We want to build a powered walking brace, a leg exoskeleton, for people whose legs are paralysed. The buyers are rehab clinics. Each one fits the same machine to a string of patients, so a therapist has to reset it with hand tools. The wearer stands, sits and walks indoors on two crutches, and picks what to do and starts each step without help. Plan on 50 a year. It's a premium product: safety comes before price, but I don't want money spent for show.

It has to fit people from 160 to 190 cm and up to 100 kg, and each foot must carry 1,000 N. Hips and knees are powered, each good for 103 N m for short moments, and both must bend at least 90° so people can sit in an ordinary chair. Walking speed is 0.5 m/s, and the toes mustn't drag. Keep it to 20 kg, and no more than 650 mm wide on the broadest wearer, because clinic doorways are tight. The clinics already look after 28.8 V lithium packs, so stay on that voltage and give me two hours of use. If the power fails, nobody may drop: the wearer has to come down slowly, and a flat battery must still leave enough to reach a seat. Where parts close on each other, keep the 25 mm finger gap of ISO 13854. Expect sweat, knocks and wiping down.

We have our own machine shop, sheet metal, printers, a sewing room and an electronics bench. Outside we can get mouldings, castings, forgings, composites, heat treatment and coatings from the usual medical suppliers.

**Design reasoning**

## What the wearer asks of each joint

The hardest moment is standing up. A 190 cm wearer's thigh is about 470 mm long. With half of 1,000 N straight above each hip, a knee would need 500 N × 0.47 m = 235 N m. The brief's 103 N m is under half of that, so the wearer leans forward and pushes on the crutches. The drives do not lift anyone alone.

Swinging a leg sets the lasting torque. Wearer's leg and brace together are about 24 kg, centred 0.4 m below the hip. Raised 20°, that is 24 × 9.81 × 0.4 × sin 20° = 32 N m. If the knee bends 40° and straightens again in 0.7 s, it averages 114°/s.

## Keeping four drives inside a doorway

| Choice | Taken | Rejected | Why it loses |
|---|---|---|---|
| Drive position | Motor along the limb, right-angle last stage | Motor on the joint's axis | Gearmotor is 162 mm long: 2 × (188 + 162) = 700 mm, 760 on the widest band |
| Last stage | Bevel pair | Self-locking worm | Legs lock when power fails, so the wearer cannot be lowered |
| Power loss | Motor windings loaded as a damper | Holding brakes | They hold but do not lower, and add four units |
| Ankle | Spring and stop | Powered | Two more gearmotors add 1.9 kg; slow walking needs no push-off |
| Pelvis | Stiff rear band | Soft belt | Cannot carry 103 N m from one hip to the other |
| Length setting | Flat bar in a grooved slide | Round telescope | Can twist, and gives the gear case no flat seat |

The same drive serves hips and knees, 200 a year. The links run outside the leg.

## From 0.177 N m to 103 N m

A 150 W, 24 V motor with a 66:1 planetary head drives a 9:43 bevel pair, 315:1 in all.

- **Lasting:** 0.177 × 315 × 0.72 × 0.96 = 38.5 N m, over the 32 needed, if the motor stays cool enough inside its housing, which is to be tested.
- **Peak:** 22.5 N m at the gearhead × 4.78 × 0.96 = 103 N m. The coupling bears 25 N m.
- **Speed:** 7,200 rpm / 315 = 137°/s.

The output shaft runs in two bearings 32 mm apart. The foot's load acts 97 mm from the body's middle. If the brace bore all of it, the hip's inner bearing would see 1,000 × (232 − 97) / 32 = 4.2 kN against 7.35 kN static, and the outer one 3.2 kN against 5. Tooth forces come on top.

Software limits come first; 2° beyond them an 8 mm hardened pin meets the end of an arc slot.

## Links that grow with the patient

A bar 40 × 10 mm carries each drive and slides in a groove of the next link. Two M6 screws lock it in 10 mm steps: thigh 390 to 470, shank 385 to 465 mm. Below the motor mount the links lean 4° toward the leg.

The thigh bar sees 1,000 N × (183 − 97) mm = 86 N m. At the lower row of gear-case screws, two countersunk holes and a dowel leave 23 mm of its width, a section modulus of about 310 mm³. That gives about 275 MPa, roughly half the yield of 7075-T6. But every step repeats it from nought, a swing of about ±140 MPa that the edges of the holes roughly double, and the alloy's fatigue strength is only about ±160. The shank bar, at 69 N m, sees about 220 MPa and the thigh slide's groove up to 240, so bars and slides must be thicker; how much has to be worked out, and it adds weight. The hip bracket's neck bears the same 86 N m. A pocket 6 mm deep leaves it a section modulus of about 230 mm³, so it sees about 370 MPa. That pocket must go: a solid neck would see about 120.

Behind the wearer, a 50 × 15 × 2 box tube joins the hips. Twisted by 103 N m it sees 103,000 / (2 × 48 × 13 × 2) = 41 MPa. It comes in six widths, from 40 narrower to 60 wider than the middle size, each with its own pad and chest belt.

## An ankle that lifts the toes

A compression spring 17.5 mm behind the pin gives about 2.5 N m with the shank upright and the foot level; foot and plate need about 1.8. A set screw in front of the pin stops the shank's forward tilt anywhere from 0 to 15°.

With 1,000 N on the ball of the foot, 140 mm ahead of the pin, the stop 20 mm ahead takes 7 kN and the pin 6 kN. The bronze bush then sees 6,000 / (12 × 5.5) = 91 MPa, hence solid bronze. Acetal cheeks beside the stirrup take the foot's roll.

## Power, and losing it

A 28.8 V, 10 Ah pack holds 288 Wh: 144 W on average for two hours. It rides on the back with a separate 18.5 V reserve, which takes over through diodes for the walk to a seat. If all power goes, a relay puts each motor on a resistor, and the wearer sinks at an estimated 20° a second.

A wrist unit selects the mode. A tilt sensor on the shoulder strap reads the forward lean that starts a step, and force sensors read heel and ball.

Two 7 mm cables per leg, backpack to thigh and thigh to shank, carry supply and CAN bus. They loop outside the hip and behind the knee, with slack for the longest setting, and are laid with bends of at least 21 mm radius. Each leg is fused at 15 A.

## Fifty a year: no large tools

| Pieces | Material | Process and what it asks |
|---|---|---|
| Gear case, lid, motor mount, hip brackets, ankle housings | 7075-T6 | Milled; pockets with cutter-sized corners |
| Bars, slides | 7075-T6 plate | Laser-cut, bent at 60 mm inner radius, then milled where they fit |
| Cuff and calf bands | 7075-T6 sheet | Laser-cut, rolled |
| Pelvic band | 6061-T6 box tube | Mandrel-bent, one radius |
| Bevel gear and pinion | 16MnCr5 | Turned, milled, case-hardened, polished; straight teeth |
| Output shaft | 42CrMo4 | Turned, milled, seats ground |
| Stirrups | Stainless 420 | Laser-cut, head milled thinner, bent soft, then hardened and the head ground |
| Trays, covers, footplates, small cases | PA12 | Powder-printed; handed shapes need no moulds |
| Thigh cuffs, calf shells, backpack shell | ABS sheet | Formed hot on simple tools |
| Ankle cheeks | Acetal | Cut, faced to thickness |
| Key mats | Silicone | Transfer-moulded |
| Pads; belts and straps | Foam; fabric | Cut, shaped or sewn |
| Circuit boards | FR4 | Made and assembled as boards |

Gearmotors, couplings, bearings, batteries, sensors and the chest buckle are bought. Exposed aluminium is painted or anodised against sweat, except the undersides of the gear cases, which must be anodised too, and the main bearings are sealed.

## Building it and getting back in

1. Fit bearings, shaft and gear into the case. Slide in the pinion with its bearings, close the lid, and couple the motor.
2. Put tray and joint board on the bar, lower the drive onto its dowels, bolt it from the leg side, and close the cover.
3. Build ankle and foot on the shank slide. Join slides, bars and joint outputs into legs, each with its hip bracket.
4. Push the legs' lugs into the pelvic band. Add uprights, backpack and belts.

Four screws open a cover; on the thigh, one of them lies behind the cuff and is reached through a hole in it, and the lowest lies behind the knee strap, which folds aside. On the shank, the lowest lies behind the calf cuff and needs a short angled key.

## Where it stands against the brief

The model that follows doesn't yet have the changes I ask for; bars, slides, hip brackets, the step under the stirrup's head, second footplate, gaiters, the chest belt's pads, coatings and your answers on weight and reserve hold up its release.

| Target | Verdict |
|---|---|
| 160 to 190 cm | Missed at the foot: links fit, but the footplate is 256 mm long inside and a 190 cm wearer's foot is about 285. Large feet need a second footplate, longer inside than that, and one that a therapist can change: now the tread is glued over the screws and the liner over the stirrup. The longer plate's lever on stirrup and ankle stop has to be worked out |
| 100 kg, 1,000 N a foot | Missed: bars and slides are too thin to last, and must be thicker, and the hip brackets need solid necks. The stirrup is to be tested: 6 mm thick, its tongue would see up to 675 MPa, close to its fatigue limit, so it is 8 mm, for 675 × (6/8)² = 380 MPa there. Its head is 5.6 mm thick between the cheeks; 62 N m of roll and 140 N m from the ball of the foot give its 30 mm neck 62,000 / 157 + 140,000 / 840 = 560 MPa, so the test must cover it. The step under the head, 1.2 mm a side, is still drawn sharp and would start cracks; it must run out in a 10 mm radius, which takes 4.8 of the 6.5 mm above the bend |
| 103 N m | To be tested; the ratings of gearhead and coupling allow it, but tooth flanks are estimated at up to 1,950 MPa |
| 90° bend | Met: hip 104°, knee 112°; to be tested again with the knee's gaiter on |
| 0.5 m/s | To be tested; bending the knee 40° in 0.35 s at 137°/s leaves 0.06 s to reach that speed and 0.06 to stop. The torque for that, with the motor's own rotor, has to be worked out first |
| Toes clear | To be tested; the spring outpulls the foot's weight when the shank is upright and the foot level |
| 650 mm wide | Met over the housings: 523 mm, 583 on the widest band; arms and crutches come on top |
| 20 kg | Missed: estimated at 23.3 kg, and the changes add some. I see no cheap way to save over 3 kg: may it weigh more than 20? |
| 28.8 V | Met by the main pack; missed by the reserve, which is 18.5 V but charges through the same socket. May it stay? |
| Two hours | To be tested |
| Power loss, walk to a seat | To be tested |
| Finger gaps | Missed at the knee: the tail of the thigh's housing keeps 25 mm with the thigh at 420, but 2.5 at 390. At 390 a full bend also closes the gap behind that tail from 12 to 5 mm. Missed at the ankle too, where the housing's lip closes on the stirrup. Hip bracket keeps 25. Gaiters with stiff folds over knee and ankle must keep fingers out at every length; a test must show that none can be pushed in, and that the knee still bends 90° at 390, where the folds have 12 mm |
| Wearer works it alone | To be tested with wearers |
| Reset with hand tools | Met for lengths and ankle, which needs a stubby key at the shortest setting; missed for the footplate until a therapist can change it, and for the width: each band's chest belt is clamped by four screws under glued pads, which must be made to lift off |
| Sweat, knocks, wiping | To be tested; the housings have open vents on the leg's side, so the circuit boards inside must be lacquered, which the model doesn't show yet |
| 50 a year, premium | Not costed |

The main switch is no emergency stop: while the wearer is up, it stops the gait but keeps the drives powered until the wearer sits or the watchdog trips. So a red stop button sits in the backpack's left wall, opposite the switch, for wearer and therapist. It cuts the drives without the processor, and the wearer sinks on the damped motors. It stands 18 mm out of the wall without a collar, so a knock can also make the wearer sink. Whether every wearer reaches it while standing on crutches, and whether arms, crutches, chairs or doorframes press it by accident, is to be tested.

design.py (build123d, millimetres) builds the pieces and their assembly, and ends with product, the parts list, where each made piece names the folder of its shop programs. Its other words: bodies: what moves as one, the first standing still; joins: how the copies of a body hold; joints: a tree, each at 0 in the pose drawn; stops: copies that meet at the end of a range; couples: gears, screws, belts and cables; springs: their two ends; cables: drawn only; order: each copy with the way it comes from, and how far; show: about six seconds of the product at work; stands: false if it is held, hung or bolted down; carries: the load of its use; yearly: how many are made in a year; spec: the ratings, loads, sizes and flows of such a product; drives: what moves each axis; balances: it walks, flies, swims or balances. Part 1 of 5:

FILE: design.py
"""Powered walking brace: four alike drive units for hips and knees, two sprung ankles, a pelvic frame, a backpack and a wrist unit.

A leg piece is drawn about its upper joint: X runs down the link, Z outward along the joint's axis from the underside of the tray.
"""
import functools
import math
from collections import namedtuple

from build123d import *


def sin(degrees):
    return math.sin(math.radians(degrees))


def cos(degrees):
    return math.cos(math.radians(degrees))


def tan(degrees):
    return math.tan(math.radians(degrees))


# ---------------------------------------------------------------- skeleton
THIGH, SHANK, ANKLE_Z = 420, 415, 70
HIP_X = 188  # middle of the wearer to the underside of the thigh tray
THIGH_ANGLE, SHANK_ANGLE = 9, 12
HIP_RANGE, KNEE_RANGE, ANKLE_RANGE = (-34, 104), (-2, 112), (-10, 15)  # from the straight leg; flexion and toes up count plus
OVERRUN = 2  # from the controller's limit to the fixed stop
HIP_SLOT, KNEE_SLOT = (-HIP_RANGE[1] - OVERRUN, -HIP_RANGE[0] + OVERRUN), (KNEE_RANGE[0] - OVERRUN, KNEE_RANGE[1] + OVERRUN)  # of the left leg
KNEE_Z = ANKLE_Z + SHANK * cos(SHANK_ANGLE)
HIP_Z = KNEE_Z + THIGH * cos(THIGH_ANGLE)
KNEE_Y = -THIGH * sin(THIGH_ANGLE)
ANKLE_Y = KNEE_Y + SHANK * sin(SHANK_ANGLE)

# ---------------------------------------------------------------- screws and holes
PITCH = {3: 0.5, 4: 0.7, 5: 0.8, 6: 1, 8: 1.25}
CLEARANCE = {3: 3.4, 4: 4.5, 5: 5.5, 6: 6.6}
COUNTERSINK = 2.24  # head of ISO 10642, in diameters
PRESS, SEAT_GRIP = {4: 3.98, 5: 4.98, 6: 5.98, 8: 7.97, 12: 11.97}, 0.02  # reamers for pressed pins; N7 seats of outer rings
LEAD = 0.5  # lead-in of seats and shaft ends
DOWEL_PLAY, DOWEL_FLOAT = 0.05, 1  # the second of two dowels stands in a slot, so much wider and longer than itself
TAPPING_PILOT = {2.2: 1.7, 2.9: 2.3}

# ---------------------------------------------------------------- link bars and slides
PLATE, PLATE_BEND = 10, 60  # thickness, inner radius of the bends
KINK, LEAN = 148, 4  # from here the link leans toward the leg
BAR_W, BAR_START, BAR_END, BAR_CORNER = 40, 56, 141, 7  # the end counts from the kink, as all sizes on the leaning part do
BAR_STOCK = 0.5  # milled off each flank after bending, so that the bar fits the slide's groove
SLIDE_W, SLIDE_START, SLIDE_KINK, SLIDE_CORNER = 52, 33, 324, 5
GROOVE, GROOVE_PLAY, GROOVE_END, GROOVE_CORNER = 4, 0.2, 172, 6.5  # guides the bar
LOCK_SCREWS, LENGTH_STEP, LENGTH_RANGE = (92, 132), 10, (-30, 50)  # thigh 390 to 470 and shank 385 to 465, for wearers of 160 to 190 cm
DISC_R, DISC_GAP, DISC_BLEND = 48, 1, 12
SLIDE_FACE = -(SLIDE_KINK - KINK) * tan(LEAN) - (PLATE - GROOVE) / cos(LEAN)
KNEE_X = HIP_X + SLIDE_FACE + DISC_GAP
ANKLE_X = KNEE_X + SLIDE_FACE
SLOPE = Pos(KINK, 0, 0) * Rot(0, LEAN, 0)
FOOT_SCREW_Y, CASE_DOWEL, MOUNT_DOWEL, MOUNT_DOWEL_L = 13, 6, 4, 18
CASE_ROWS, MOUNT_ROW = (64, 112), 140
CASE_SCREWS = [(x, side * FOOT_SCREW_Y) for x in CASE_ROWS for side in (1, -1)]
CASE_DOWELS = [(x, 0) for x in CASE_ROWS]
MOUNT_SCREWS = [(MOUNT_ROW, side * FOOT_SCREW_Y) for side in (1, -1)]
MOUNT_DOWELS = [(132, side * 7) for side in (1, -1)]  # line the motor up with the pinion
TRAY_SCREWS = [(38, 0), (120, 13), (120, -13)]
TRAY_SLEEVE_D, TRAY_SLEEVE_FLANGE, TRAY_SLEEVE_PLAY = 6, (9, 0.8), 0.4  # each of these screws tightens on a metal sleeve, so that the tray's creep does not slacken it

# ---------------------------------------------------------------- bevel pair
MODULE, PINION_TEETH, GEAR_TEETH, FACE_W = 2, 9, 43, 14
PRESSURE_ANGLE, SHIFT, BACKLASH = 22.5, 0.55, 0.16
TOOTH = {PINION_TEETH: (SHIFT, 1.35, 0.35), GEAR_TEETH: (-SHIFT, 0.45, 1.4)}  # shift, addendum and depth of the flank in modules
ROOT_R = 0.6  # at the heel, under each flank
CONE = MODULE * math.hypot(PINION_TEETH, GEAR_TEETH) / 2
TOE = (CONE - FACE_W) / CONE
MOTOR_Z = 35  # the motor's axis, and the apex of both cones
GEAR_BACK, GEAR_HUB_D, GEAR_HUB_L, GEAR_WEB = 18, 44, 20, 25.5
GEAR_RELIEF_D, GEAR_RELIEF = 68, 3.5  # in the back, to save weight
GEAR_BORE, GEAR_KEY, GEAR_KEY_DEPTH = 30, (8, 7, 20), 4  # two keys DIN 6885 A; the ring nut also clamps the hub
GEAR_KEYWAY, KEYWAY_CORNER, GEAR_WEB_CORNER = 18.5, 0.5, 1

# ---------------------------------------------------------------- output shaft
MAIN_BEARING, LID_BEARING = (30, 55, 9), (30, 47, 9)  # 16006-2RS in the case, 61906-2RS in the lid
MAIN_RINGS, LID_RINGS = (37.5, 48), (35, 43)  # outside of the inner ring, inside of the outer one
BEARING_GRIP, SHAFT_PLAY = 0.01, 0.01  # k6 in the case; h6 beyond, so that gear and lid draw off by hand
MAIN_SEAT, LID_SEAT = MAIN_BEARING[1] - SEAT_GRIP, LID_BEARING[1] - SEAT_GRIP
SHOULDER_D, SPACER_L, SPACER_BORE = 34, 1.5, 30.1  # the spacers are ground to suit: the inner one sets the mesh, the outer one the end float
INNER_BEARING = GEAR_BACK - SPACER_L - MAIN_BEARING[2]
OUTER_BEARING = GEAR_BACK + GEAR_HUB_L + SPACER_L
NUT_SEAT = OUTER_BEARING + LID_BEARING[2]
FLANGE_D, FLANGE_TOP, FLANGE_CIRCLE, FLANGE_DOWEL, FLANGE_DOWEL_L = 56, 5.5, 45, 5, 16
SPIGOT_D, SPIGOT_L, SPIGOT_PLAY = 24, 3, 0.04
SHAFT_BORES, SHAFT_END = ((20, 20), (16, 48)), 55  # diameter and depth
NUT_THREAD, NUT_PITCH, NUT_L, NUT_PIN_D, NUT_PIN_R, NUT_EDGE = 22, 1, 6, 3, 14, 0.3
RELIEF_W, RELIEF_D, THREAD_LEAD = 2, 20.4, 0.8
MAGNET_D, MAGNET_L, MAGNET_PLAY = 6, 2.5, 0.1  # its poles lie across the shaft, so that its field turns with the joint
MAGNET_CUP = (14, 6)  # aluminium round the magnet, so that the steel shaft does not short its field
STOP_R, STOP_PIN, STOP_PROUD, STOP_SLOT_DEPTH, STOP_PLAY = 37, (8, 20), 5, 4.6, 0.4
FLANGE_SCREWS = [(FLANGE_CIRCLE / 2 * cos(a), FLANGE_CIRCLE / 2 * sin(a)) for a in range(0, 360, 60)]
FLANGE_DOWELS = [(0, side * FLANGE_CIRCLE / 2) for side in (1, -1)]
FLANGE_SLOTS = [Pos(x, y) * Rot(0, 0, 90) for x, y in FLANGE_DOWELS]  # the spigot centres the flange, so both dowels stand in radial slots and only key it

# ---------------------------------------------------------------- gear case and lid
CASE_R, CASE_WALL_R, CASE_RIM, CASE_POCKET_R, CASE_FLOOR = 50.5, 47, 38, 44, 16.5  # the first reaches over the lobes of the lid screws
CASE_RECESS_D, CASE_RECESS, LIP_D, LID_LIP_D = 58, 6, 51, 44
SUMP_R, SUMP_W, SUMP_FLOOR, SUMP_START = 37, 13, 4, 26  # holds the grease and saves weight
BLOCK_W, BLOCK_END, BLOCK_TOP, BLOCK_NOSE, CASE_BLEND = 44, 80, 57, 2, 8.5
CASE_FOOT_W, CASE_FOOT_END, CASE_FOOT_T, CASE_FOOT_CORNER, CASE_FOOT_BLEND = 38, 120, 11, 5, 2.6
FOOT_THREAD, DOWEL_DEPTH = 11, 10.5
FOOT_WINDOW, FOOT_WINDOW_AT, FOOT_WINDOW_CORNER = (22, 26), 94, 8.5  # saves weight
LID_TOP, LID_ROOF, LID_SPIGOT, LID_SPIGOT_R, LID_PLAY, LID_NOTCH = 42, 39, 35, 40, 0.03, 0.4
LID_BOSS_R, LID_BOSS_TOP, HOOD_W, HOOD_ROOF, HOOD_POCKET_W, HOOD_POCKET_START = 25, 50, 42, 47.5, 26, 26.5
LID_COLLAR_R, LID_COLLAR_TOP = 28, 47  # backs the bearing seat
LID_SCREW_R, LID_THREAD, LID_CORNER, NOTCH_CORNER = 47.25, 7, 3.2, 1.6
LID_SCREWS = [(LID_SCREW_R * cos(a), LID_SCREW_R * sin(a)) for a in range(45, 360, 54)]
SENSOR_SCREWS, SENSOR_LIFT, SENSOR_SIZE = [(31, 17), (31, -17)], 8, (47, 41, 1.6)

# ---------------------------------------------------------------- pinion shaft, coupling and gearmotor
PINION_BEARING, PINION_RING_D = (15, 35, 11), 21.4  # NJ 202 rollers behind the teeth, and a 6202-2RS that takes the thrust and seals
PINION_SHOULDER, PINION_SHOULDER_D, PINION_HEEL, PINION_PASSAGE, PASSAGE_END = 47, 20, 43.5, 27, 40
PINION_SPACER_L = BLOCK_END - PINION_SHOULDER - 2 * PINION_BEARING[2]
PINION_SPACER_BORE, PINION_SEAT = 15.1, PINION_BEARING[1]  # H7: the pinion slides in and out with both bearings
RING_SPACER_BORE, RING_SPACER_D = 31.5, 34.9  # between the outer rings, which the retainer clamps through it
CIRCLIP_GROOVE, CIRCLIP_W, PINION_LAND = 14.3, 1.1, 83  # DIN 471 15 x 1
STUB_D, STUB_PLAY, PINION_END, STUB_KEY, STUB_KEY_DEPTH, STUB_KEY_AT = 12, 0.02, 104, (4, 4, 16), 2.5, 94  # key DIN 6885 A
RETAINER_T, RETAINER_BORE, RETAINER_PITCH, RETAINER_THREAD = 3, 28, 34, 8
RETAINER_SCREWS = [(a * RETAINER_PITCH / 2, b * RETAINER_PITCH / 2) for a in (1, -1) for b in (1, -1)]
COUPLING_D, COUPLING_L, COUPLING_AT, COUPLING_HUB, COUPLING_RIBS = 30, 40, 86, 11, 4
CLAMP_SLIT, CLAMP_ARM, CLAMP_SEAT, CLAMP_HEAD_D = 1, 10.2, 3, 7.4  # a slit and a screw in each hub
MOUNT_START, MOTOR_FACE, MOUNT_END, MOUNT_R, MOUNT_BORE, MOUNT_PLAY = 128, 134, 146, 24.5, 20, 0.4
GEARHEAD_D, GEARHEAD_L, MOTOR_D, MOTOR_L, ENCODER_D, ENCODER_L = 42, 70, 40, 76, 32, 16
PILOT_D, PILOT_L, PILOT_PLAY, GEARHEAD_CIRCLE, GEARHEAD_SHAFT_L = 28, 2, 0.05, 35, 27  # face of a 42 mm gearhead
GEARHEAD_SCREWS = [(GEARHEAD_CIRCLE / 2 * cos(a), GEARHEAD_CIRCLE / 2 * sin(a)) for a in range(45, 360, 90)]
GEARHEAD_RATIO, MOTOR_RPM, MOTOR_TORQUE, GEARHEAD_PEAK = 66, 7200, 0.177, 22.5  # N m
GEARHEAD_YIELD, BEVEL_YIELD = 0.72, 0.96
BEVEL_RATIO = GEAR_TEETH / PINION_TEETH

# ---------------------------------------------------------------- trays and covers
WALL, HEAD_R, BODY_SIDE, RIDGE_W, RIDGE_END = 2.5, 54, 30, 56, 294  # ridge and tail stop short, so that the links can be set shorter
TAIL_SIDE, TAIL_ARC, TAIL_CORNER = 22, ((338, -22), (348, -38), (372, -54)), 6
PARTING, DECK, DECK_EDGE, SWEEP_R = 32, 50, 8, 900
CROWN, CROWN_FLAT, CROWN_HEAD, CROWN_TAIL, RIDGE_EDGE = 72, (25, 220), 66, 58, 16
TRAY_EDGE, LAP, LAP_SKIN, LAP_PLAY = 2, 3, 1.1, 0.3
WINDOW_PLAY, WINDOW_END = 0.4, 147  # the gear case and the mount stand on the bar
COVER_SCREWS = [(50, -45), (112, 23.6), (165, -46), (334, -42)]
COVER_BOSS_D, COVER_SEAT, COVER_SCREW_RECESS, INSERT_L = 7.2, 5, 2, 6
COVER_RECESS_D, COVER_FLOAT = 6.2, 1.6  # the screw in the tail stands in a slot, as tray and cover shrink unlike over their length
ROUND_KEYS, ROUND_KEY_D, LONG_KEY, LONG_KEY_SIZE, KEY_PROUD, KEY_PLAY = (81, 104), 13, 180, (52, 20), 1.5, 0.3
KEY_DISH, ROUND_KEY_DISH, LONG_KEY_DISH = 0.8, (48, 20), (66, 23)
KEY_BOARD_Z, KEY_BOARD_AT, KEY_BOARD_SIZE, MAT_T = 64, 140, (158, 28), 1.2
KEY_SCREWS, KEY_SWITCHES = (66, 136, 214), (*ROUND_KEYS, LONG_KEY - 15, LONG_KEY + 15)
KEY_HOLLOW_D, KEY_HOLLOW, KEY_SOCKET = 8.5, 2.3, 121
SWITCH_H, PLUNGER_D, PLUNGER_GAP = 1.6, 2.5, 0.2  # a plunger stands over each B3U switch, which trips after 0.15
PLUNGER_Z = SWITCH_H + PLUNGER_GAP
KEY_WEB, KEY_TRAVEL, KEY_BOSS_D = 1.6, 0.6, 5  # each key hangs on a thin web; the board is screwed to bosses that pass through the mat
BOARD_T, BOARD_CORNER, BOARD_HOLE, SMALL_BOARD_HOLE = 1.6, 3, 3.2, 2.4
PEG_D, PEG_AHEAD, PEG_PITCH = 3, 4, 8.4  # pegs of a Mini-Fit header
JOINT_BOARD_SIZE, JOINT_BOARD_AT, JOINT_BOARD_Z = (110, 69), (80, -16), 7
JOINT_BOARD_HOLES = [(a * 50, b * 31.6) for a in (1, -1) for b in (1, -1)]
JOINT_SOCKETS = {"bus a": (-31, -22), "bus b": (31, -22), "motor": (0, -27), "encoder": (-14, -28), "angle": (14, -28), "keys": (-14, -19), "foot": (14, -19)}
VENT, VENT_Y, VENT_PITCH, VENT_COUNT, VENT_GROUPS = (3, 16), -38, 6, 6, (85, 300)  # on the leg's side
HEAT_PAD = (40, 22)
CABLE_D, LEAD_D, CORE_D, BATTERY_LEAD_D, LINK_D, GROMMET_HOLE, LEAD_HOLE = 7, 2.4, 1.8, 4.5, 4.5, 12, 4
CABLE_BEND, PLUG_MOUTH, PLUG_L, PLUG_H = 3.05, 8, 22, 7  # least radius in diameters; from the middle of a bus header to its mouth and to the back of its plug; height of a signal plug
HIP_INLET, KNEE_INLET, INLET_Z, OUTLET, FOOT_OUTLET = 92, 120, 13.5, (286, 4), (341, -31, -3)
OUTLET_CORNER, OUTLET_SLANT, OUTLET_CLIP_RUN = (318, -38), 28, 48  # the cable turns back from its plug to the outlet
HIP_SLACK, KNEE_SLACK, FOOT_SLACK = 104, (108, 36), 76  # how far the loops of cable stand off their joints
CLIP_AT, CLIP_T, LEAD_CLIP_X = (148, -33), 1.2, 324
CLIP_SIZES = {CABLE_D: (10, 11.5, 3.2), LEAD_D: (6, 7, 2.4)}  # width, reach and hole of the P-clip for each cable
PRINT_TURN = 42  # trays and covers lie corner to corner in the printer

# ---------------------------------------------------------------- ankle and foot
ANKLE_R, ANKLE_T, ANKLE_EDGE, ANKLE_NECK, ANKLE_NECK_T, ANKLE_BLEND = 31, 24, 5, 43, 17, 6
STIRRUP_T, STIRRUP_HEAD_T, STIRRUP_GROUND = 8, 5.6, 35  # the head is milled, and ground after hardening, on both sides to so far under the pin
CHEEK_T, CHEEK_PLAY, CHEEK_EDGE, CHEEK_CORNER = 4.2, 0.1, 0.2, 9  # the head runs between two cheeks, which are faced to size and take the foot's roll
STIRRUP_HEAD_X, ANKLE_POCKET = CHEEK_T + CHEEK_PLAY, STIRRUP_HEAD_T + 2 * (CHEEK_T + CHEEK_PLAY)
STIRRUP_X = (ANKLE_POCKET - STIRRUP_T) / 2
POCKET_ROOF, POCKET_HALF, POCKET_SHOULDER, POCKET_LIP, ANKLE_CORNER = 15, 26.5, 10, 22, 3.2
ANKLE_SCREWS, ANKLE_THREAD, ANKLE_DOWEL = [(-22.5, 6), (-22.5, -6)], 11, (-36, 0)
ANKLE_PIN, ANKLE_PIN_IN, ANKLE_PIN_DEPTH = (12, 28), 8, 6.5
BUSH_D, BUSH_GRIP, BUSH_BORE, BUSH_L, BUSH_EDGE = 14, 0.03, 12.07, 5.5, 0.3  # solid bronze, greased; pressing it in closes the bore to 12.04 for the m6 pin
SPRING_ARM, SPRING_D, SPRING_WIRE, SPRING_COILS, SPRING_FREE, SPRING_L = 17.5, 13.2, 2.2, 10.5, 44.5, 39.5  # behind the pin, it lifts the toes
CHANNEL_W, CHANNEL_END, PRELOAD_D, SEAT_D, SEAT_T, SEAT_SPIGOT = 14, 37, 4, 12, 1.5, (8.4, 3)  # the free spring fits its channel while the preload screw is out
STOP_ARM, STOP_FACE = 20, 3  # before the pin, a set screw stops the shank's forward tilt anywhere from upright to the end of the range
STIRRUP_W, STIRRUP_BEND, STIRRUP_FOOT, STIRRUP_HEEL = 30, 16, (74, 52), 18
EYE_R, EYE_TOP, HORN_REACH, HORN_DROP, HORN_TIP, HORN_ROOT, HORN_SPIGOT = 10.4, 12, 24, 6, 4, 15, (6, 3)
EYE_BLEND, SPIGOT_ARM, SPRING_REACH = 3, 18.5, 24.5  # the eye carries the stop's load at every step, so its root is well rounded and the spring's foot stands out beyond it
ANKLE_MID, ANKLE_SWING = (sum(ANKLE_RANGE) + OVERRUN) / 2, (ANKLE_RANGE[1] + OVERRUN - ANKLE_RANGE[0]) / 2  # between the lips of the housing
SPRING_FOOT = HORN_DROP / cos(SHANK_ANGLE - ANKLE_MID) + (SPRING_ARM - SPRING_D / 2) * tan(SHANK_ANGLE - ANKLE_MID)
SOLE_MIDDLE, SOLE_W, HEEL, HEEL_R = -55, 102, 44, 42  # the middle lies under that of the calf cuff
SOLE_OUTER, SOLE_INNER = SOLE_MIDDLE + SOLE_W / 2, SOLE_MIDDLE - SOLE_W / 2
SOLE = [(SOLE_OUTER, HEEL, HEEL_R), (SOLE_INNER, HEEL, HEEL_R), (SOLE_INNER, -140, 150), (-100, -218, 38), (-28, -218, 45), (4, -150, 70), (SOLE_OUTER, -45, 200)]
TREAD_T, SOLE_EDGE = 1.5, 1.5  # a rubber tread grips the floor and covers the screws
SOLE_SKIN, RIM_T, LINER_T = TREAD_T + 2.5, 3, 2
SOLE_T = SOLE_SKIN + STIRRUP_T  # the stirrup lies in the top of the footplate, which the floor presses against it
BALL, TONGUE_ROOT, TONGUE_TIP, TONGUE_BLEND = -140, 46, 13, 14  # the tongue carries the ball of the foot when the ankle is on its stop
STIRRUP_SCREWS = [(-24, 20), (-66, -8), (SOLE_MIDDLE, BALL + 20)]
SOLE_CELLS = [((17, 32), (-17.5, -86), (1, 2)), ((13, 32), (-93.5, -68), (1, 3)), ((23, 20), (-61, -194), (2, 1))]  # size, middle and grid, beside the tongue and under the toes
SOLE_CELL_DEPTH, SOLE_RIB = 7.5, 4  # the cells save weight, and leave the plate solid at the ball of the foot
RIM_H, HEEL_H, WALL_H = 20, 26, 90  # the ankle's spring holds the plate up against the foot, and rim and heel cup keep the foot from sliding off it
OUTER_RIM = [(-225, RIM_H, 0), (-20, RIM_H, 0), (20, HEEL_H, 0), (50, HEEL_H, 0)]  # the stirrup rises beside it, and is the outer wall
INNER_RIM = [(-225, RIM_H, 0), (-43, RIM_H, 35), (-24, WALL_H, 15), (16, WALL_H, 15), (29, HEEL_H, 10), (50, HEEL_H, 0)]
ANKLE_PAD_T, WALL_PAD_FRONT, WALL_PAD_TURN, WALL_PAD_CORNER = 6, -26, 20, 10  # foam on the disc and on the wall, with 81 between them for the ankle bones
FORCE_SENSORS, FORCE_SENSOR_D, FORCE_SENSOR_T, SENSOR_TAIL = [(SOLE_MIDDLE, 12, 90), (SOLE_MIDDLE, BALL, 180)], 25, 0.6, (20, 6)  # under heel and ball, and the way of the tail
LEAD_GROOVE, LEAD_GROOVE_DEPTH = 3.4, 2.8
FOOT_LEAD = [(SOLE_OUTER, 33.5), (-82, 33.5, 26), (-82, BALL, 6), (SOLE_MIDDLE - SENSOR_TAIL[0], BALL)]

# ---------------------------------------------------------------- straps and cuffs: centre lines as corners (x, y, radius), edges as (run, low, high)
WEBBING, CUFF_BAND_T, CUFF_T, PAD_T, TAPE_T = 3, 4, 3, 8, 2  # the webbing has a loop face, and closes on a hook tape
STRAP_LAP = WEBBING + TAPE_T  # from layer to layer of a closure
STRAP_PLATE, STRAP_SCREW_PITCH, STRAP_SLOT = (44, 16, 4), 28, 9
CUFF_AT, CUFF_TILT, KNEE_STRAP_AT, CALF_AT = 112, 6, 349, 342
THIGH_STRAP_W, LEG_STRAP_W, TAPE_W, NARROW_TAPE_W = 70, 50, 50, 38
LINING_W, LINING_START, LINING_WINDOW, DISC_PAD_TOP, KEY_HOLE = 54, -16, (21, 46), 40, 11  # foam lies between the wearer and all that is hard
CUFF, CUFF_START = [(-14, -2), (88, -2, 70), (88, -109, 70), (52, -145)], 13  # the metal band; shell and pad lie inside it
CUFF_BAND_EDGES = [(0, -32, 32), (20, -32, 32), (40, -35, 35), (60, -35, 35), (130, -25, 25), (0, -25, 25)]
CUFF_EDGES = [(0, -35, 35), (16, -35, 35), (50, -70, 70), (-22, -70, 70), (0, -52, 52)]
CUFF_PAD_EDGES = [(0, -32, 32), (46, -32, 32), (78, -66, 66), (-20, -66, 66), (0, -50, 50)]
CUFF_TAPE = [(88, -74), *CUFF[2:]]
THIGH_STRAP = [(12, -5.5), (-128, -5.5, 80), (-128, -164, 74), (40.8, -164, 45)]  # and on along the tape
KNEE_LAP = [(14, -110), (-86, -110, 52), (-86, -54)]
KNEE_STRAP = [*KNEE_LAP[:2], (-86, -1.5, 52), (52, -1.5, 36), (52, -110 - STRAP_LAP, 36), (-86 - STRAP_LAP, -110 - STRAP_LAP, 52 + STRAP_LAP), (-86 - STRAP_LAP, -54)]
KNEE_PAD = [*KNEE_STRAP[:3], (-LINING_START, -1.5)]
CALF, CALF_START = [(-12, -2), (52, -2, 38), (52, -92, 38), (-18, -92)], 11
CALF_BAND_EDGES = [(0, -25, 25), (26, -25, 25), (70, -19, 19), (0, -19, 19)]
CALF_EDGES = [(0, -27, 150), (10, -37, 191), (20, -37, 191), (60, -37, 57), (-16, -37, 59), (0, -27, 43)]
CALF_PAD_EDGES = [(0, -27, 27), (24, -27, 27), (36, -34, 186), (44, -34, 186), (76, -34, 54), (-16, -34, 55), (0, -25, 41)]
CALF_TAPE = [(52, -50), *CALF[2:]]
ANKLE_STRAP = [(10, -5.5), (-56, -5.5, 36), (-56, -97.5, 36)]  # and on along the tape

# ---------------------------------------------------------------- pelvic frame
BRACKET_NECK, BRACKET_BLOCK, BRACKET_W, BRACKET_T, BRACKET_WING, BRACKET_CORNER = 50, (64, 138), 64, 17, 56, 6.5
FINGER_GAP, BRACKET_SPUR = 25, 8  # wing and bolt pad keep so far from the thigh's housing at its stop, ISO 13854; only a spur behind the hip axis backs the lug
BRACKET_MIDDLE, BOLTS_AT, HEIGHT_STEP = 100, 112, 16  # of the band and of the upright's bolts, over the hip axis
BRACKET_POCKETS = [((40, 32), (-60, 0), 6), ((30, 16), (-117, -28), 7), ((16, 36), (-BOLTS_AT, 3), 13)]  # size, middle and depth, in the inner face
BRACKET_BOLTS = [(-BOLTS_AT + a * HEIGHT_STEP, b * 11) for a in (1, -1) for b in (1, -1)]
BAND_T, BAND_W, BAND_WALL, BAND_CORNER = 15, 50, 2, 2.2  # a box tube: the hips work against each other through it
BAND_DIP, BAND_FRONT, BAND_REAR, BAND_R, BAND_PAD_T = 17, 28, 136, 66, 8
BAND_SIZES = (-40, -20, 0, 20, 40, 60)  # band, band pad and chest belt come so much wider, and are changed to suit the wearer
LUG_L, LUG_PLAY, LUG_EDGE, LUG_NOSE = 34, 0.4, 0.8, 2  # the band slides on a lug of each bracket, with room for a raw tube's walls and corners
LUG_SCREWS, LUG_HOLE = [(x, side * 12) for x in (8, 26) for side in (1, -1)], 6.4  # they draw the lug against the tube's outer wall
BAND_WASHER = (6.5, 10.8, 1.8)  # a pair of wedge-lock washers under each of these screws, whose grip is short
LUG_RELIEF, LUG_RELIEF_OFF = 4.5, 0.7  # the cutters run out in the shoulder, so that the band seats
FRAME_X = HIP_X - DISC_GAP - PLATE  # inner face of the hip brackets
UPRIGHT_T, UPRIGHT_W, UPRIGHT_START, PADDLE, UPRIGHT_CORNER = 8, 40, 55, (90, 60), 9
PADDLE_WINDOW, HIP_PAD_T = (34, 44), 8
HEIGHT_HOLES = [(-BOLTS_AT + HEIGHT_STEP * row, side * 11) for row in range(-3, 4) for side in (1, -1)]  # chest belt and backpack go 32 down or up
PELVIC_BELT_W, PELVIC_BELT_DIP, PELVIC_BELT_AT, PELVIC_BELT_FRONT, BELT_TAPE_L = 55, 18, (-116, -44), -93, 76
CHEST_AT, CHEST_W, CHEST_FRONT, CHEST_REAR, CHEST_R = 251, 60, -136, 66.5, (60, 32)
BUCKLE, BUCKLE_WEBBING, BUCKLE_BODY, BUCKLE_SPLIT, BUCKLE_TONGUE = (96, 58, 12), 45, 18, 8, (18, 30, 5)  # closes the chest belt, behind a flap
BUCKLE_BAR, BUCKLE_END_BAR, BELT_LOOP_R, CHEST_TAIL = (21.5, 8), 6, 4.5, 100  # each end of the belt turns round a bar, and its own pull locks the tail
FLAP, BUCKLE_PAD_T = (96, 60, 4), 4  # length, width and corner
BELT_CLIP, BELT_CLIP_GRIP, BELT_SQUEEZE, BELT_CLIP_SCREWS = (30, 60, 12), 15, 0.3, [(6.5, 18), (6.5, -18), (-7.5, 0)]  # the last goes through the belt
SHOULDER_T, SHOULDER_SLOPE = 4, 20
SHOULDER = [(82, -132.6, 1080, 0, 29), (82, -132.6, 1195, 150, 29), (84, -148, 1262, 150, 30), (102, -147, 1362, 110, 32), (115, -108, 1460, 110, 33),
            (128, -25, 1530, 70, 34), (122, 52, 1526, 50, 38)]  # middle of the left strap: x, y, z, radius, half width
SHOULDER_REAR = [(89, 398, 40, 50), (100, 316, 0, 34)]  # on the backpack's tray, where the straps widen to a yoke: x, height, radius, half width
CLOTH_T, TAB_H, TAB_HEM = 2, 128, 2  # each shoulder strap hooks onto the back of a tab on the chest belt, and is shortened by up to 90 by pulling it down behind the belt
FLANK = [(136, 8, 4), (164, 8, 14), (160, 150, 600), (148, 300, 400), (147, 372, 3), (140, 372, 3), (136, 300, 400)]  # the vest's back, beside the backpack
TILT_D, TILT_H, TILT_EDGE, TILT_RING, TILT_MODULE, TILT_LEAD = 44, 20, 7, (24, 2), (14, 18, 4), 13
TILT_TURN, TILT_ROOM = 13, 32

# ---------------------------------------------------------------- backpack: X across, Y up the tray, Z rearward
PACK_AT, PACK_TILT, PACK_TRAY_T, PACK_RIM, PACK_PAD_T, PIPING_D = (0, 72, 1085), 5, 2, 6, 10, 6
PACK_SIDE = [(148, 6, 40), (146, 150, 900), (124, 394, 42)]
PACK_TOP = (0, 408, 450)
SHELL_DEPTH, SHELL_FALL, SHELL_DRAFT, SHELL_EDGE = 55, 2, 6, 14
SHELL_GAP = 0.3  # the shell stands on its posts, and the piping hides its edge
POCKET, POCKET_H, POCKET_PANEL, EMBOSS_H, EMBOSS_FLANK = (248, 96, 73, 24), 4, (196, 62, 73, 12), 1.5, 55  # width, height, middle, corner
LOBES = [(101, 140, 10), (98, 197, 10), (25, 197, 7), (25, 213, 7), (96, 213, 10), (93, 272, 10), (25, 272, 7), (25, 289, 7), (88, 289, 10), (82, 346, 14)]
LOBES_TOP = (0, 358, 300)
SHELL_POSTS, POST_D = {"Lower": (118, 150), "Upper": (107, 300)}, 14
PACK_PAD = [(134, 14, 32), (132, 150, 800), (131, 266, 12), (66, 266, 12), (64, 325, 200), (40, 396, 8)]
SHOULDER_PLATE = (100, 350)
BELT_BLOCK_AT, BELT_BLOCK_T = (112, 42), 8  # the chest belt is clamped to the foot of the tray, over two blocks in the back pad
MAIN_BATTERY, MAIN_BATTERY_AT, RESERVE_BATTERY, RESERVE_BATTERY_AT = (152, 136, 38), 192, (140, 56, 22), 298
BATTERY_EDGE, BATTERY_PAD_T, BATTERY_SQUEEZE, HOLDER_T, HOLDER_W, HOLDER_FOOT, HOLDER_BEND = 6, 3, 0.8, 1.5, 20, 18, 2
BATTERY_STOP = (120, 10, 12)
MAIN_HOLDERS = (MAIN_BATTERY_AT - 38, MAIN_BATTERY_AT + 38)
PACK_BOARD_SIZE, PACK_BOARD_Z, POWER_BOARD_AT, MAIN_BOARD_AT = (110, 62), 8, (60, 82), (-60, 82)
PACK_BOARD_HOLES = [(a * 50, b * 26) for a in (1, -1) for b in (1, -1)]
POWER_SOCKETS = {"main": (-2, 24), "reserve": (30, 24), "left": (-35, -17), "right": (35, -17), "switch": (8, -25), "charge": (-14, -25), "link": (-35, 25), "dump": (48, 1), "stop": (-48, 1)}
BATTERY_POLES = 7.2  # XT60
MAIN_SOCKETS = {"link": (34, 25), "tilt": (-36, 25), "vibrator": (-20, 25)}
PACK_PORT_Z, PACK_CABLE_X, SWITCH_Y, SWITCH_HOLE, CHARGE_X, CHARGE_HOLE = 21, 95, 76, 20, 50, 12.2  # the switch is in the right wall, in reach of the hand
SWITCH_BEZEL, GUARD, GUARD_PLAY, GUARD_GLUE = 23, (28, 10), 0.4, 0.2  # a collar stands 5 over the rocker, so that only a finger reaches it
BUTTON_D, BUTTON_L, BUTTON_HEAD, BUTTON_NUT, BUTTON_WASHER = 16, 22, (28, 17), (20, 4), (28, 1)  # the stop button is in the left wall, opposite the switch, and has no collar
PACK_CABLE_Z, PACK_CABLE_Y, PACK_CABLE_DIP, CLIP_STANDOFF = 15, 31, (16, -50), 10
PACK_CLIPS = [Pos(PACK_CABLE_X, 22), Pos(-62, PACK_CABLE_Y) * Rot(0, 0, 90)]
SOCKET_WASHER = (12, 15, 1)
TILT_PORT, TILT_PORT_D, VIBRATOR_AT, VIBRATOR = (-104, 278), 6, (-90, 130), (12, 3.4)
DUMP_AT, DUMP_BODY, DUMP_EARS, DUMP_FLANGE, DUMP_L = (112, 128), (27, 14, 14), (18.3, 19.8), (8, 2), 49  # a 25 W resistor in an aluminium housing takes the braking energy
CLINCH_HOLE = {3: 4.2, 4: 5.4}

# ---------------------------------------------------------------- wrist unit: X along the forearm, Z out of the keys
WRIST_AT, FOREARM, WRIST_FACING = (354, -84, 1036), (0.28, -0.45, -0.85), (0.92, -0.14, 0.38)
WRIST_CASE, WRIST_CORNER, WRIST_WALL, WRIST_LID_T, WRIST_FLANGE = (82, 44, 14), 6, 2, 4, 1.5
WRIST_KEYS, WRIST_KEY_D = [(13 * k, -7) for k in range(-2, 3)], 9
WRIST_LIGHTS = [*[(x, 5) for x, _ in WRIST_KEYS], *[(x, 13) for x, _ in WRIST_KEYS[1:-1]]]  # one for each key's mode; and radio link, main battery and reserve
LIGHT_PIPE, LIGHT_PIPE_PLAY = (2, 6), 0.1
WRIST_BOARD_SIZE, WRIST_BOARD_Z, WRIST_SCREWS, WRIST_HOLLOW_D = (76, 38), 8.5, [(33, 9), (-33, 9)], 6.6
WRIST_STRAP_W, WRIST_STRAP_T, WRIST_BRIDGE = 58, 2, (26, 2)
WRIST_LAP, WRIST_STRAP_LAP = [(6, -52), (-32, -52, 24), (-32, -24)], WRIST_STRAP_T + TAPE_T
WRIST_STRAP = [*WRIST_LAP[:2], (-32, -WRIST_STRAP_T / 2, 18), (32, -WRIST_STRAP_T / 2, 18), (32, -52 - WRIST_STRAP_LAP, 24), (-32 - WRIST_STRAP_LAP, -52 - WRIST_STRAP_LAP, 24 + WRIST_STRAP_LAP),
               (-32 - WRIST_STRAP_LAP, -24)]


# ================================================================ shared features
UP, DOWN = (Align.CENTER, Align.CENTER, Align.MIN), (Align.CENTER, Align.CENTER, Align.MAX)
FLIP = Rot(180, 0, 0)


def on(points, z=0, frame=Location(), under=False):
    """Places at these points, at one height; under turns them to look down."""
    return [frame * Pos(x, y, z) * (FLIP if under else Location()) for x, y in points]


def hole(d, depth):
    Cylinder(d / 2, depth, align=DOWN, mode=Mode.SUBTRACT)


def seat(d, depth):
    """A bore with a lead-in."""
    hole(d, depth)
    Cone(d / 2, d / 2 + LEAD, LEAD, align=DOWN, mode=Mode.SUBTRACT)


def dowel_slot(d):
    """It locates a dowel across X, and lets its distance from the other dowel or the spigot stray."""
    with BuildSketch() as slot:
        SlotOverall(d + DOWEL_FLOAT, d + DOWEL_PLAY)
    return slot.sketch


def drill_depth(size, thread):
    return thread + 3 * PITCH[size]


def tapped(size, thread):
    """A blind thread, and the core hole under it."""
    hole(size, thread)
    hole(size - PITCH[size], drill_depth(size, thread))


def countersunk(size, depth):
    hole(CLEARANCE[size], depth)
    Cone(size / 2, COUNTERSINK * size / 2, (COUNTERSINK - 1) * size / 2, align=DOWN, mode=Mode.SUBTRACT)


def rounded(corners):
    """A face through corners (x, y, radius)."""
    with BuildSketch() as face:
        Polygon(*[c[:2] for c in corners], align=None)
        for x, y, radius in corners:
            if radius:
                fillet(face.vertices().sort_by_distance((x, y, 0))[0], radius)
    return face.sketch if face.sketch.faces()[0].normal_at().Z > 0 else Sketch([-face.sketch.faces()[0]])


def arc_slot(radius, width, first, last):
    with BuildSketch() as slot:
        SlotArc(Edge.make_circle(radius, start_angle=first, end_angle=last), width)
    return slot.sketch


def both_sides(side, *middle):
    """Corners of an outline that is symmetric about Y."""
    return [*side, *middle, *[(-x, y, r) for x, y, r in side[::-1]]]


def nearest(shapes, *points):
    return [shapes.sort_by_distance(Vector(*p))[0] for p in points]


def turned(profile):
    """A body of revolution about Z through (radius, z)."""
    with BuildPart() as body:
        with BuildSketch(Plane.XZ):
            Polygon(*profile, align=None)
        revolve(axis=Axis.Z)
    return body.part


def ring(bore, outside, length, edge=0.3):
    a, b = bore / 2, outside / 2
    return turned([(a + edge, 0), (b - edge, 0), (b, edge), (b, length - edge), (b - edge, length), (a + edge, length), (a, length - edge), (a, edge)])


def sleeve(bore, outside, length, align=UP):
    with BuildPart() as part:
        Cylinder(outside / 2, length, align=align)
        if bore:
            Cylinder(bore / 2, length, align=align, mode=Mode.SUBTRACT)
    return part.part


def mirrored(part, about=Plane.XZ):
    with BuildPart() as other:
        add(part)
        mirror(about=about, mode=Mode.REPLACE)
    return other.part


def route(corners):
    """The straights and arcs of a centre line through corners (x, y, radius), each as (start, heading, length, turn)."""
    points = [Vector(c[0], c[1]) for c in corners]
    headings = [math.degrees(math.atan2((b - a).Y, (b - a).X)) for a, b in zip(points, points[1:])]
    turns = [(b - a + 180) % 360 - 180 for a, b in zip(headings, headings[1:])]
    backs = [0, *[c[2] * tan(abs(t) / 2) for c, t in zip(corners[1:], turns)], 0]
    runs = []
    for k, heading in enumerate(headings):
        way = Vector(cos(heading), sin(heading))
        runs.append((points[k] + way * backs[k], heading, (points[k + 1] - points[k]).length - backs[k] - backs[k + 1], 0))
        if k < len(turns):
            runs.append((points[k + 1] - way * backs[k + 1], heading, corners[k + 1][2] * math.radians(abs(turns[k])), turns[k]))
    return runs


def along(run, share, left=0):
    """The point at a share of a run, so far to its left."""
    start, heading, length, turn = run
    chord = 2 * length / math.radians(turn) * sin(turn * share / 2) if turn else length * share
    half, end = heading + turn * share / 2, heading + turn * share
    return start + Vector(cos(half), sin(half)) * chord + Vector(-sin(end), cos(end)) * left


def beside(corners, left):
    """The centre line that runs so far to the left of another."""
    runs = route(corners)
    middle = [(*tuple(along(before, 1, left) + Vector(cos(before[1]), sin(before[1])) * radius * tan(abs(arc[3]) / 2))[:2], radius)
              for before, arc, corner in zip(runs[0::2], runs[1::2], corners[1:]) for radius in [corner[2] - left * math.copysign(1, arc[3])]]
    return [tuple(along(runs[0], 0, left))[:2], *middle, tuple(along(runs[-1], 1, left))[:2]]


def band(corners, thickness, width, plane=Plane.XY):
    """A strip of even width, bent along a centre line."""
    runs = route(corners)
    with BuildPart() as strip:
        with BuildSketch(plane):
            with BuildLine():
                for left in (thickness / 2, -thickness / 2):
                    for run in runs:
                        ThreePointArc(*[along(run, s, left) for s in (0, 0.5, 1)]) if run[3] else Line(along(run, 0, left), along(run, 1, left))
                for run, share in ((runs[0], 0), (runs[-1], 1)):
                    Line(along(run, share, thickness / 2), along(run, share, -thickness / 2))
            make_face()
        extrude(amount=width / 2, both=True)
    return strip.part


def shaped_band(corners, thickness, edges, plane=Plane.XY, ease=True):
    """A bent strip whose edges pass through (run from the start, low, high); after the first row, a run of 0 or less counts from the end."""
    runs = route(corners)
    total = sum(run[2] for run in runs)
    rows = [(s if s > 0 or not k else total + s, low, high) for k, (s, low, high) in enumerate(edges)]

    def width(s):
        a, b = next((a, b) for a, b in zip(rows, rows[1:]) if s <= b[0] + 1e-6)
        f = (s - a[0]) / (b[0] - a[0])
        f = f * f * (3 - 2 * f) if ease else f
        return [u + (v - u) * f for u, v in zip(a[1:], b[1:])]

    def section(run, start, s):
        (low, high), half = width(s), thickness / 2
        return Wire.make_polygon([plane.from_local_coords(along(run, (s - start) / run[2], left) + Vector(0, 0, z)) for left, z in ((half, low), (-half, low), (-half, high), (half, high))])

    lengths, start = [], 0
    for run in runs:
        stops = [start, *[row[0] for row in rows if start + 0.5 < row[0] < start + run[2] - 0.5], start + run[2]]
        for a, b in zip(stops, stops[1:]):
            count = 9 if run[3] or ease and width(a) != width(b) else 1
            lengths.append(Solid.make_loft([section(run, start, a + (b - a) * k / count) for k in range(count + 1)], ruled=count == 1))
        start += run[2]
    with BuildPart() as strip:
        add(lengths[0].fuse(*lengths[1:], glue=True))
    return strip.part


def bare_board(size, holes, d=BOARD_HOLE, headers=()):
    """Headers are (middle, the way that the mouth looks)."""
    with BuildPart() as board:
        with BuildSketch():
            RectangleRounded(*size, BOARD_CORNER)
            with Locations(*holes):
                Circle(d / 2, mode=Mode.SUBTRACT)
            for middle, angle in headers:
                with Locations(*on([(PEG_AHEAD, PEG_PITCH / 2), (PEG_AHEAD, -PEG_PITCH / 2)], frame=Pos(*middle) * Rot(0, 0, angle))):
                    Circle(PEG_D / 2, mode=Mode.SUBTRACT)
        extrude(amount=BOARD_T)
    return board.part


# ================================================================ drive unit: gearing
MOTOR_AXIS = Plane((0, 0, MOTOR_Z), x_dir=(0, 0, -1), z_dir=(1, 0, 0)).location


def pitch_cone(teeth):
    return math.degrees(math.atan(teeth / (PINION_TEETH + GEAR_TEETH - teeth)))


def on_back_cone(teeth, height):
    """Radius, and distance from the apex along the axis, of the heel at so many modules above the pitch cone."""
    angle = pitch_cone(teeth)
    return CONE * sin(angle) + height * MODULE * cos(angle), CONE * cos(angle) - height * MODULE * sin(angle)


def flank(teeth, height):
    """A point of the gap's flank at the heel: an involute on the back cone, radial under its base circle. The gap lies about +X, the apex at the origin."""
    angle, involute = pitch_cone(teeth), lambda a: math.tan(a) - a
    pitch_r, pressure = CONE * tan(angle), math.radians(PRESSURE_ANGLE)
    half_gap = (MODULE * (math.pi / 2 - 2 * TOOTH[teeth][0] * math.tan(pressure)) + BACKLASH / 2) / 2 / pitch_r
    roll = math.acos(min(1, pitch_r * math.cos(pressure) / (pitch_r + height * MODULE)))
    turn = (half_gap + involute(roll) - involute(pressure)) / cos(angle)
    radius, z = on_back_cone(teeth, height)
    return Vector(radius * math.cos(turn), radius * math.sin(turn), z)


def gap_edges(teeth, share=1):
    """A flank upward and its root radius downward, in the section square to the pitch cone at this share of its length."""
    _, addendum, depth = TOOTH[teeth]
    ray, out = (Vector(sin(angle), 0, cos(angle)) for angle in (pitch_cone(teeth), pitch_cone(teeth) + 90))
    side = Edge.make_spline([p * (share * CONE / p.dot(ray)) for p in (flank(teeth, (addendum + 0.15 + depth) * k / 6 - depth) for k in range(7))])
    return side, Edge.make_tangent_arc(side @ 0, -(side % 0), side @ 0 + ((side % 0).cross(ray) - out) * ROOT_R * share)


def tooth_gap(teeth):
    def section(share):
        (right, right_root), out = gap_edges(teeth, share), Vector(cos(pitch_cone(teeth)), 0, -sin(pitch_cone(teeth))) * share
        left, left_root = right.mirror(Plane.XZ), right_root.mirror(Plane.XZ)
        return Wire([right, right_root, Edge.make_line(right_root @ 1, left_root @ 1), left_root, left, *Wire.make_polygon([left @ 1, left @ 1 + out, right @ 1 + out, right @ 1], close=False).edges()])

    return Solid.make_loft([section(TOE - 0.06), section(1.1)], ruled=True)


GEAR_TIP, PINION_TIP = on_back_cone(GEAR_TEETH, TOOTH[GEAR_TEETH][1]), on_back_cone(PINION_TEETH, TOOTH[PINION_TEETH][1])

def make_bevel_gear():
    bore, hub, top, (tip_r, tip_z) = GEAR_BORE / 2, GEAR_HUB_D / 2, GEAR_BACK + GEAR_HUB_L, GEAR_TIP
    relief, web = GEAR_RELIEF_D / 2, GEAR_BACK + GEAR_RELIEF
    with BuildPart() as gear:
        add(turned([(bore, GEAR_BACK + LEAD), (bore + LEAD, GEAR_BACK), (hub, GEAR_BACK), (hub, web), (relief, web), (relief, GEAR_BACK),
                    (tip_r - LEAD, GEAR_BACK), (tip_r, GEAR_BACK + LEAD), (tip_r, MOTOR_Z - tip_z), (tip_r * TOE, MOTOR_Z - tip_z * TOE),
                    (tip_r * TOE, GEAR_WEB), (hub, GEAR_WEB), (hub, top - LEAD), (hub - LEAD, top), (bore + LEAD, top), (bore, top - LEAD)]))
        fillet(gear.edges().filter_by(GeomType.CIRCLE).filter_by_position(Axis.Z, web, GEAR_WEB), GEAR_WEB_CORNER)
        with Locations(Pos(0, 0, MOTOR_Z) * FLIP):
            with PolarLocations(0, GEAR_TEETH):
                add(tooth_gap(GEAR_TEETH), mode=Mode.SUBTRACT)
        with BuildSketch():
            RectangleRounded(2 * GEAR_KEYWAY, GEAR_KEY[0], KEYWAY_CORNER)
        extrude(amount=top, mode=Mode.SUBTRACT)
    return gear.part


def make_bevel_pinion():
    (tip_r, tip_z), shaft, groove, stub = PINION_TIP, (PINION_BEARING[0] + BEARING_GRIP) / 2, CIRCLIP_GROOVE / 2, (STUB_D - STUB_PLAY) / 2
    with BuildPart() as pinion:
        add(turned([(0, tip_z * TOE), (tip_r * TOE, tip_z * TOE), (tip_r, tip_z), (tip_r, PINION_HEEL), (PINION_SHOULDER_D / 2, PINION_SHOULDER), (shaft, PINION_SHOULDER),
                    (shaft, BLOCK_END), (groove, BLOCK_END), (groove, BLOCK_END + CIRCLIP_W), (shaft, BLOCK_END + CIRCLIP_W), (shaft, PINION_LAND - LEAD), (shaft - LEAD, PINION_LAND),
                    (stub, PINION_LAND), (stub, PINION_END - LEAD), (stub - LEAD, PINION_END), (0, PINION_END)]))
        with PolarLocations(0, PINION_TEETH, start_angle=180 / PINION_TEETH):
            add(tooth_gap(PINION_TEETH), mode=Mode.SUBTRACT)
        with BuildSketch(Plane((STUB_D / 2 - STUB_KEY_DEPTH, 0, STUB_KEY_AT), x_dir=(0, 0, 1), z_dir=(1, 0, 0))):
            SlotOverall(STUB_KEY[2], STUB_KEY[0])
        extrude(amount=STUB_KEY[1], mode=Mode.SUBTRACT)
    return pinion.part


def key_seat(radius, z):
    return Plane((radius, 0, z), x_dir=(0, 0, 1), z_dir=(1, 0, 0)).location


GEAR_KEYS = [Rot(0, 0, turn) * key_seat(GEAR_BORE / 2 - GEAR_KEY_DEPTH, GEAR_BACK + GEAR_HUB_L / 2) for turn in (0, 180)]


def make_output_shaft():
    spigot, flange, shaft, thread, end = (SPIGOT_D - SPIGOT_PLAY) / 2, FLANGE_D / 2, (MAIN_BEARING[0] + BEARING_GRIP) / 2, NUT_THREAD / 2, -DISC_GAP - SPIGOT_L
    step, slim, seat_end = NUT_SEAT - LEAD, (GEAR_BORE - SHAFT_PLAY) / 2, INNER_BEARING + MAIN_BEARING[2]
    with BuildPart() as part:
        add(turned([(0, end), (spigot - LEAD, end), (spigot, end + LEAD), (spigot, -DISC_GAP), (flange - LEAD, -DISC_GAP), (flange, LEAD - DISC_GAP), (flange, FLANGE_TOP - LEAD),
                    (flange - LEAD, FLANGE_TOP), (SHOULDER_D / 2, FLANGE_TOP), (SHOULDER_D / 2, INNER_BEARING), (shaft, INNER_BEARING), (shaft, seat_end), (slim, seat_end),
                    (slim, step - LEAD), (slim - LEAD, step), (RELIEF_D / 2, step), (RELIEF_D / 2, step + RELIEF_W), (thread, step + RELIEF_W), (thread, SHAFT_END - THREAD_LEAD),
                    (thread - THREAD_LEAD, SHAFT_END), (0, SHAFT_END)]))
        with Locations(Pos(0, 0, end) * FLIP):
            for bore in SHAFT_BORES:
                hole(*bore)
        with Locations((0, 0, SHAFT_END)):
            hole(*MAGNET_CUP)
        with Locations(*on(FLANGE_SCREWS, FLANGE_TOP)):
            hole(6, FLANGE_TOP + DISC_GAP)
        with Locations(*on(FLANGE_DOWELS, FLANGE_TOP)):
            hole(PRESS[FLANGE_DOWEL], FLANGE_TOP + DISC_GAP)
        with BuildSketch(*[Plane(place) for place in GEAR_KEYS]):
            SlotOverall(GEAR_KEY[2], GEAR_KEY[0])
        extrude(amount=GEAR_KEY[1], mode=Mode.SUBTRACT)
    return part.part


def make_magnet_cup():
    with BuildPart() as cup:
        Cylinder((MAGNET_CUP[0] - MAGNET_PLAY) / 2, MAGNET_CUP[1], align=DOWN)
        hole(MAGNET_D + MAGNET_PLAY, MAGNET_L)
    return cup.part


def make_ring_nut():
    with BuildPart() as nut:
        add(sleeve(NUT_THREAD, SHOULDER_D, NUT_L))
        chamfer(nut.faces().sort_by(Axis.Z)[-1].outer_wire().edges(), NUT_EDGE)
        with Locations((NUT_PIN_R, 0, NUT_L), (-NUT_PIN_R, 0, NUT_L)):
            hole(NUT_PIN_D, NUT_L)  # for the pin spanner
    return nut.part


def make_gear_spacer():
    return sleeve(SPACER_BORE, SHOULDER_D, SPACER_L)


def make_pinion_spacer():
    return sleeve(PINION_SPACER_BORE, PINION_SHOULDER_D, PINION_SPACER_L)


def make_ring_spacer():
    return sleeve(RING_SPACER_BORE, RING_SPACER_D, PINION_SPACER_L)


def make_pinion_retainer():
    with BuildPart() as plate:
        with BuildSketch():
            RectangleRounded(BLOCK_W, BLOCK_W, (BLOCK_W - RETAINER_PITCH) / 2)
            Circle(RETAINER_BORE / 2, mode=Mode.SUBTRACT)
            with Locations(*RETAINER_SCREWS):
                Circle(CLEARANCE[3] / 2, mode=Mode.SUBTRACT)
        extrude(amount=RETAINER_T)
    return plate.part


# ================================================================ drive unit: gear case and motor mount
def lobed_plan():
    """The case's wall, with a lobe round each lid screw."""
    with BuildSketch() as plan:
        Circle(CASE_WALL_R)
        with Locations(*LID_SCREWS):
            Circle(CASE_R - LID_SCREW_R)
        fillet([corner for corner in plan.vertices() if abs(math.hypot(corner.X, corner.Y) - CASE_WALL_R) < 0.01 and abs(corner.Y) > 1], CASE_BLEND)
    return plan.sketch


def case_plan():
    """The round case with its pinion block."""
    with BuildSketch() as plan:
        add(lobed_plan())
        Rectangle(BLOCK_END, BLOCK_W, align=(Align.MIN, Align.CENTER))
        fillet(nearest(plan.vertices(), *[(math.sqrt(CASE_WALL_R**2 - BLOCK_W**2 / 4), side * BLOCK_W / 2) for side in (1, -1)]), CASE_BLEND)
    return plan.sketch


def case_foot():
    side = [(0, BLOCK_W / 2, 0), (BLOCK_END, BLOCK_W / 2, 0), (BLOCK_END, CASE_FOOT_W / 2, CASE_FOOT_BLEND), (CASE_FOOT_END, CASE_FOOT_W / 2, CASE_FOOT_CORNER)]
    return rounded([*side, *[(x, -y, r) for x, y, r in side[::-1]]])


def foot_window():
    with BuildSketch() as window:
        with Locations((FOOT_WINDOW_AT, 0)):
            RectangleRounded(*FOOT_WINDOW, FOOT_WINDOW_CORNER)
    return window.sketch
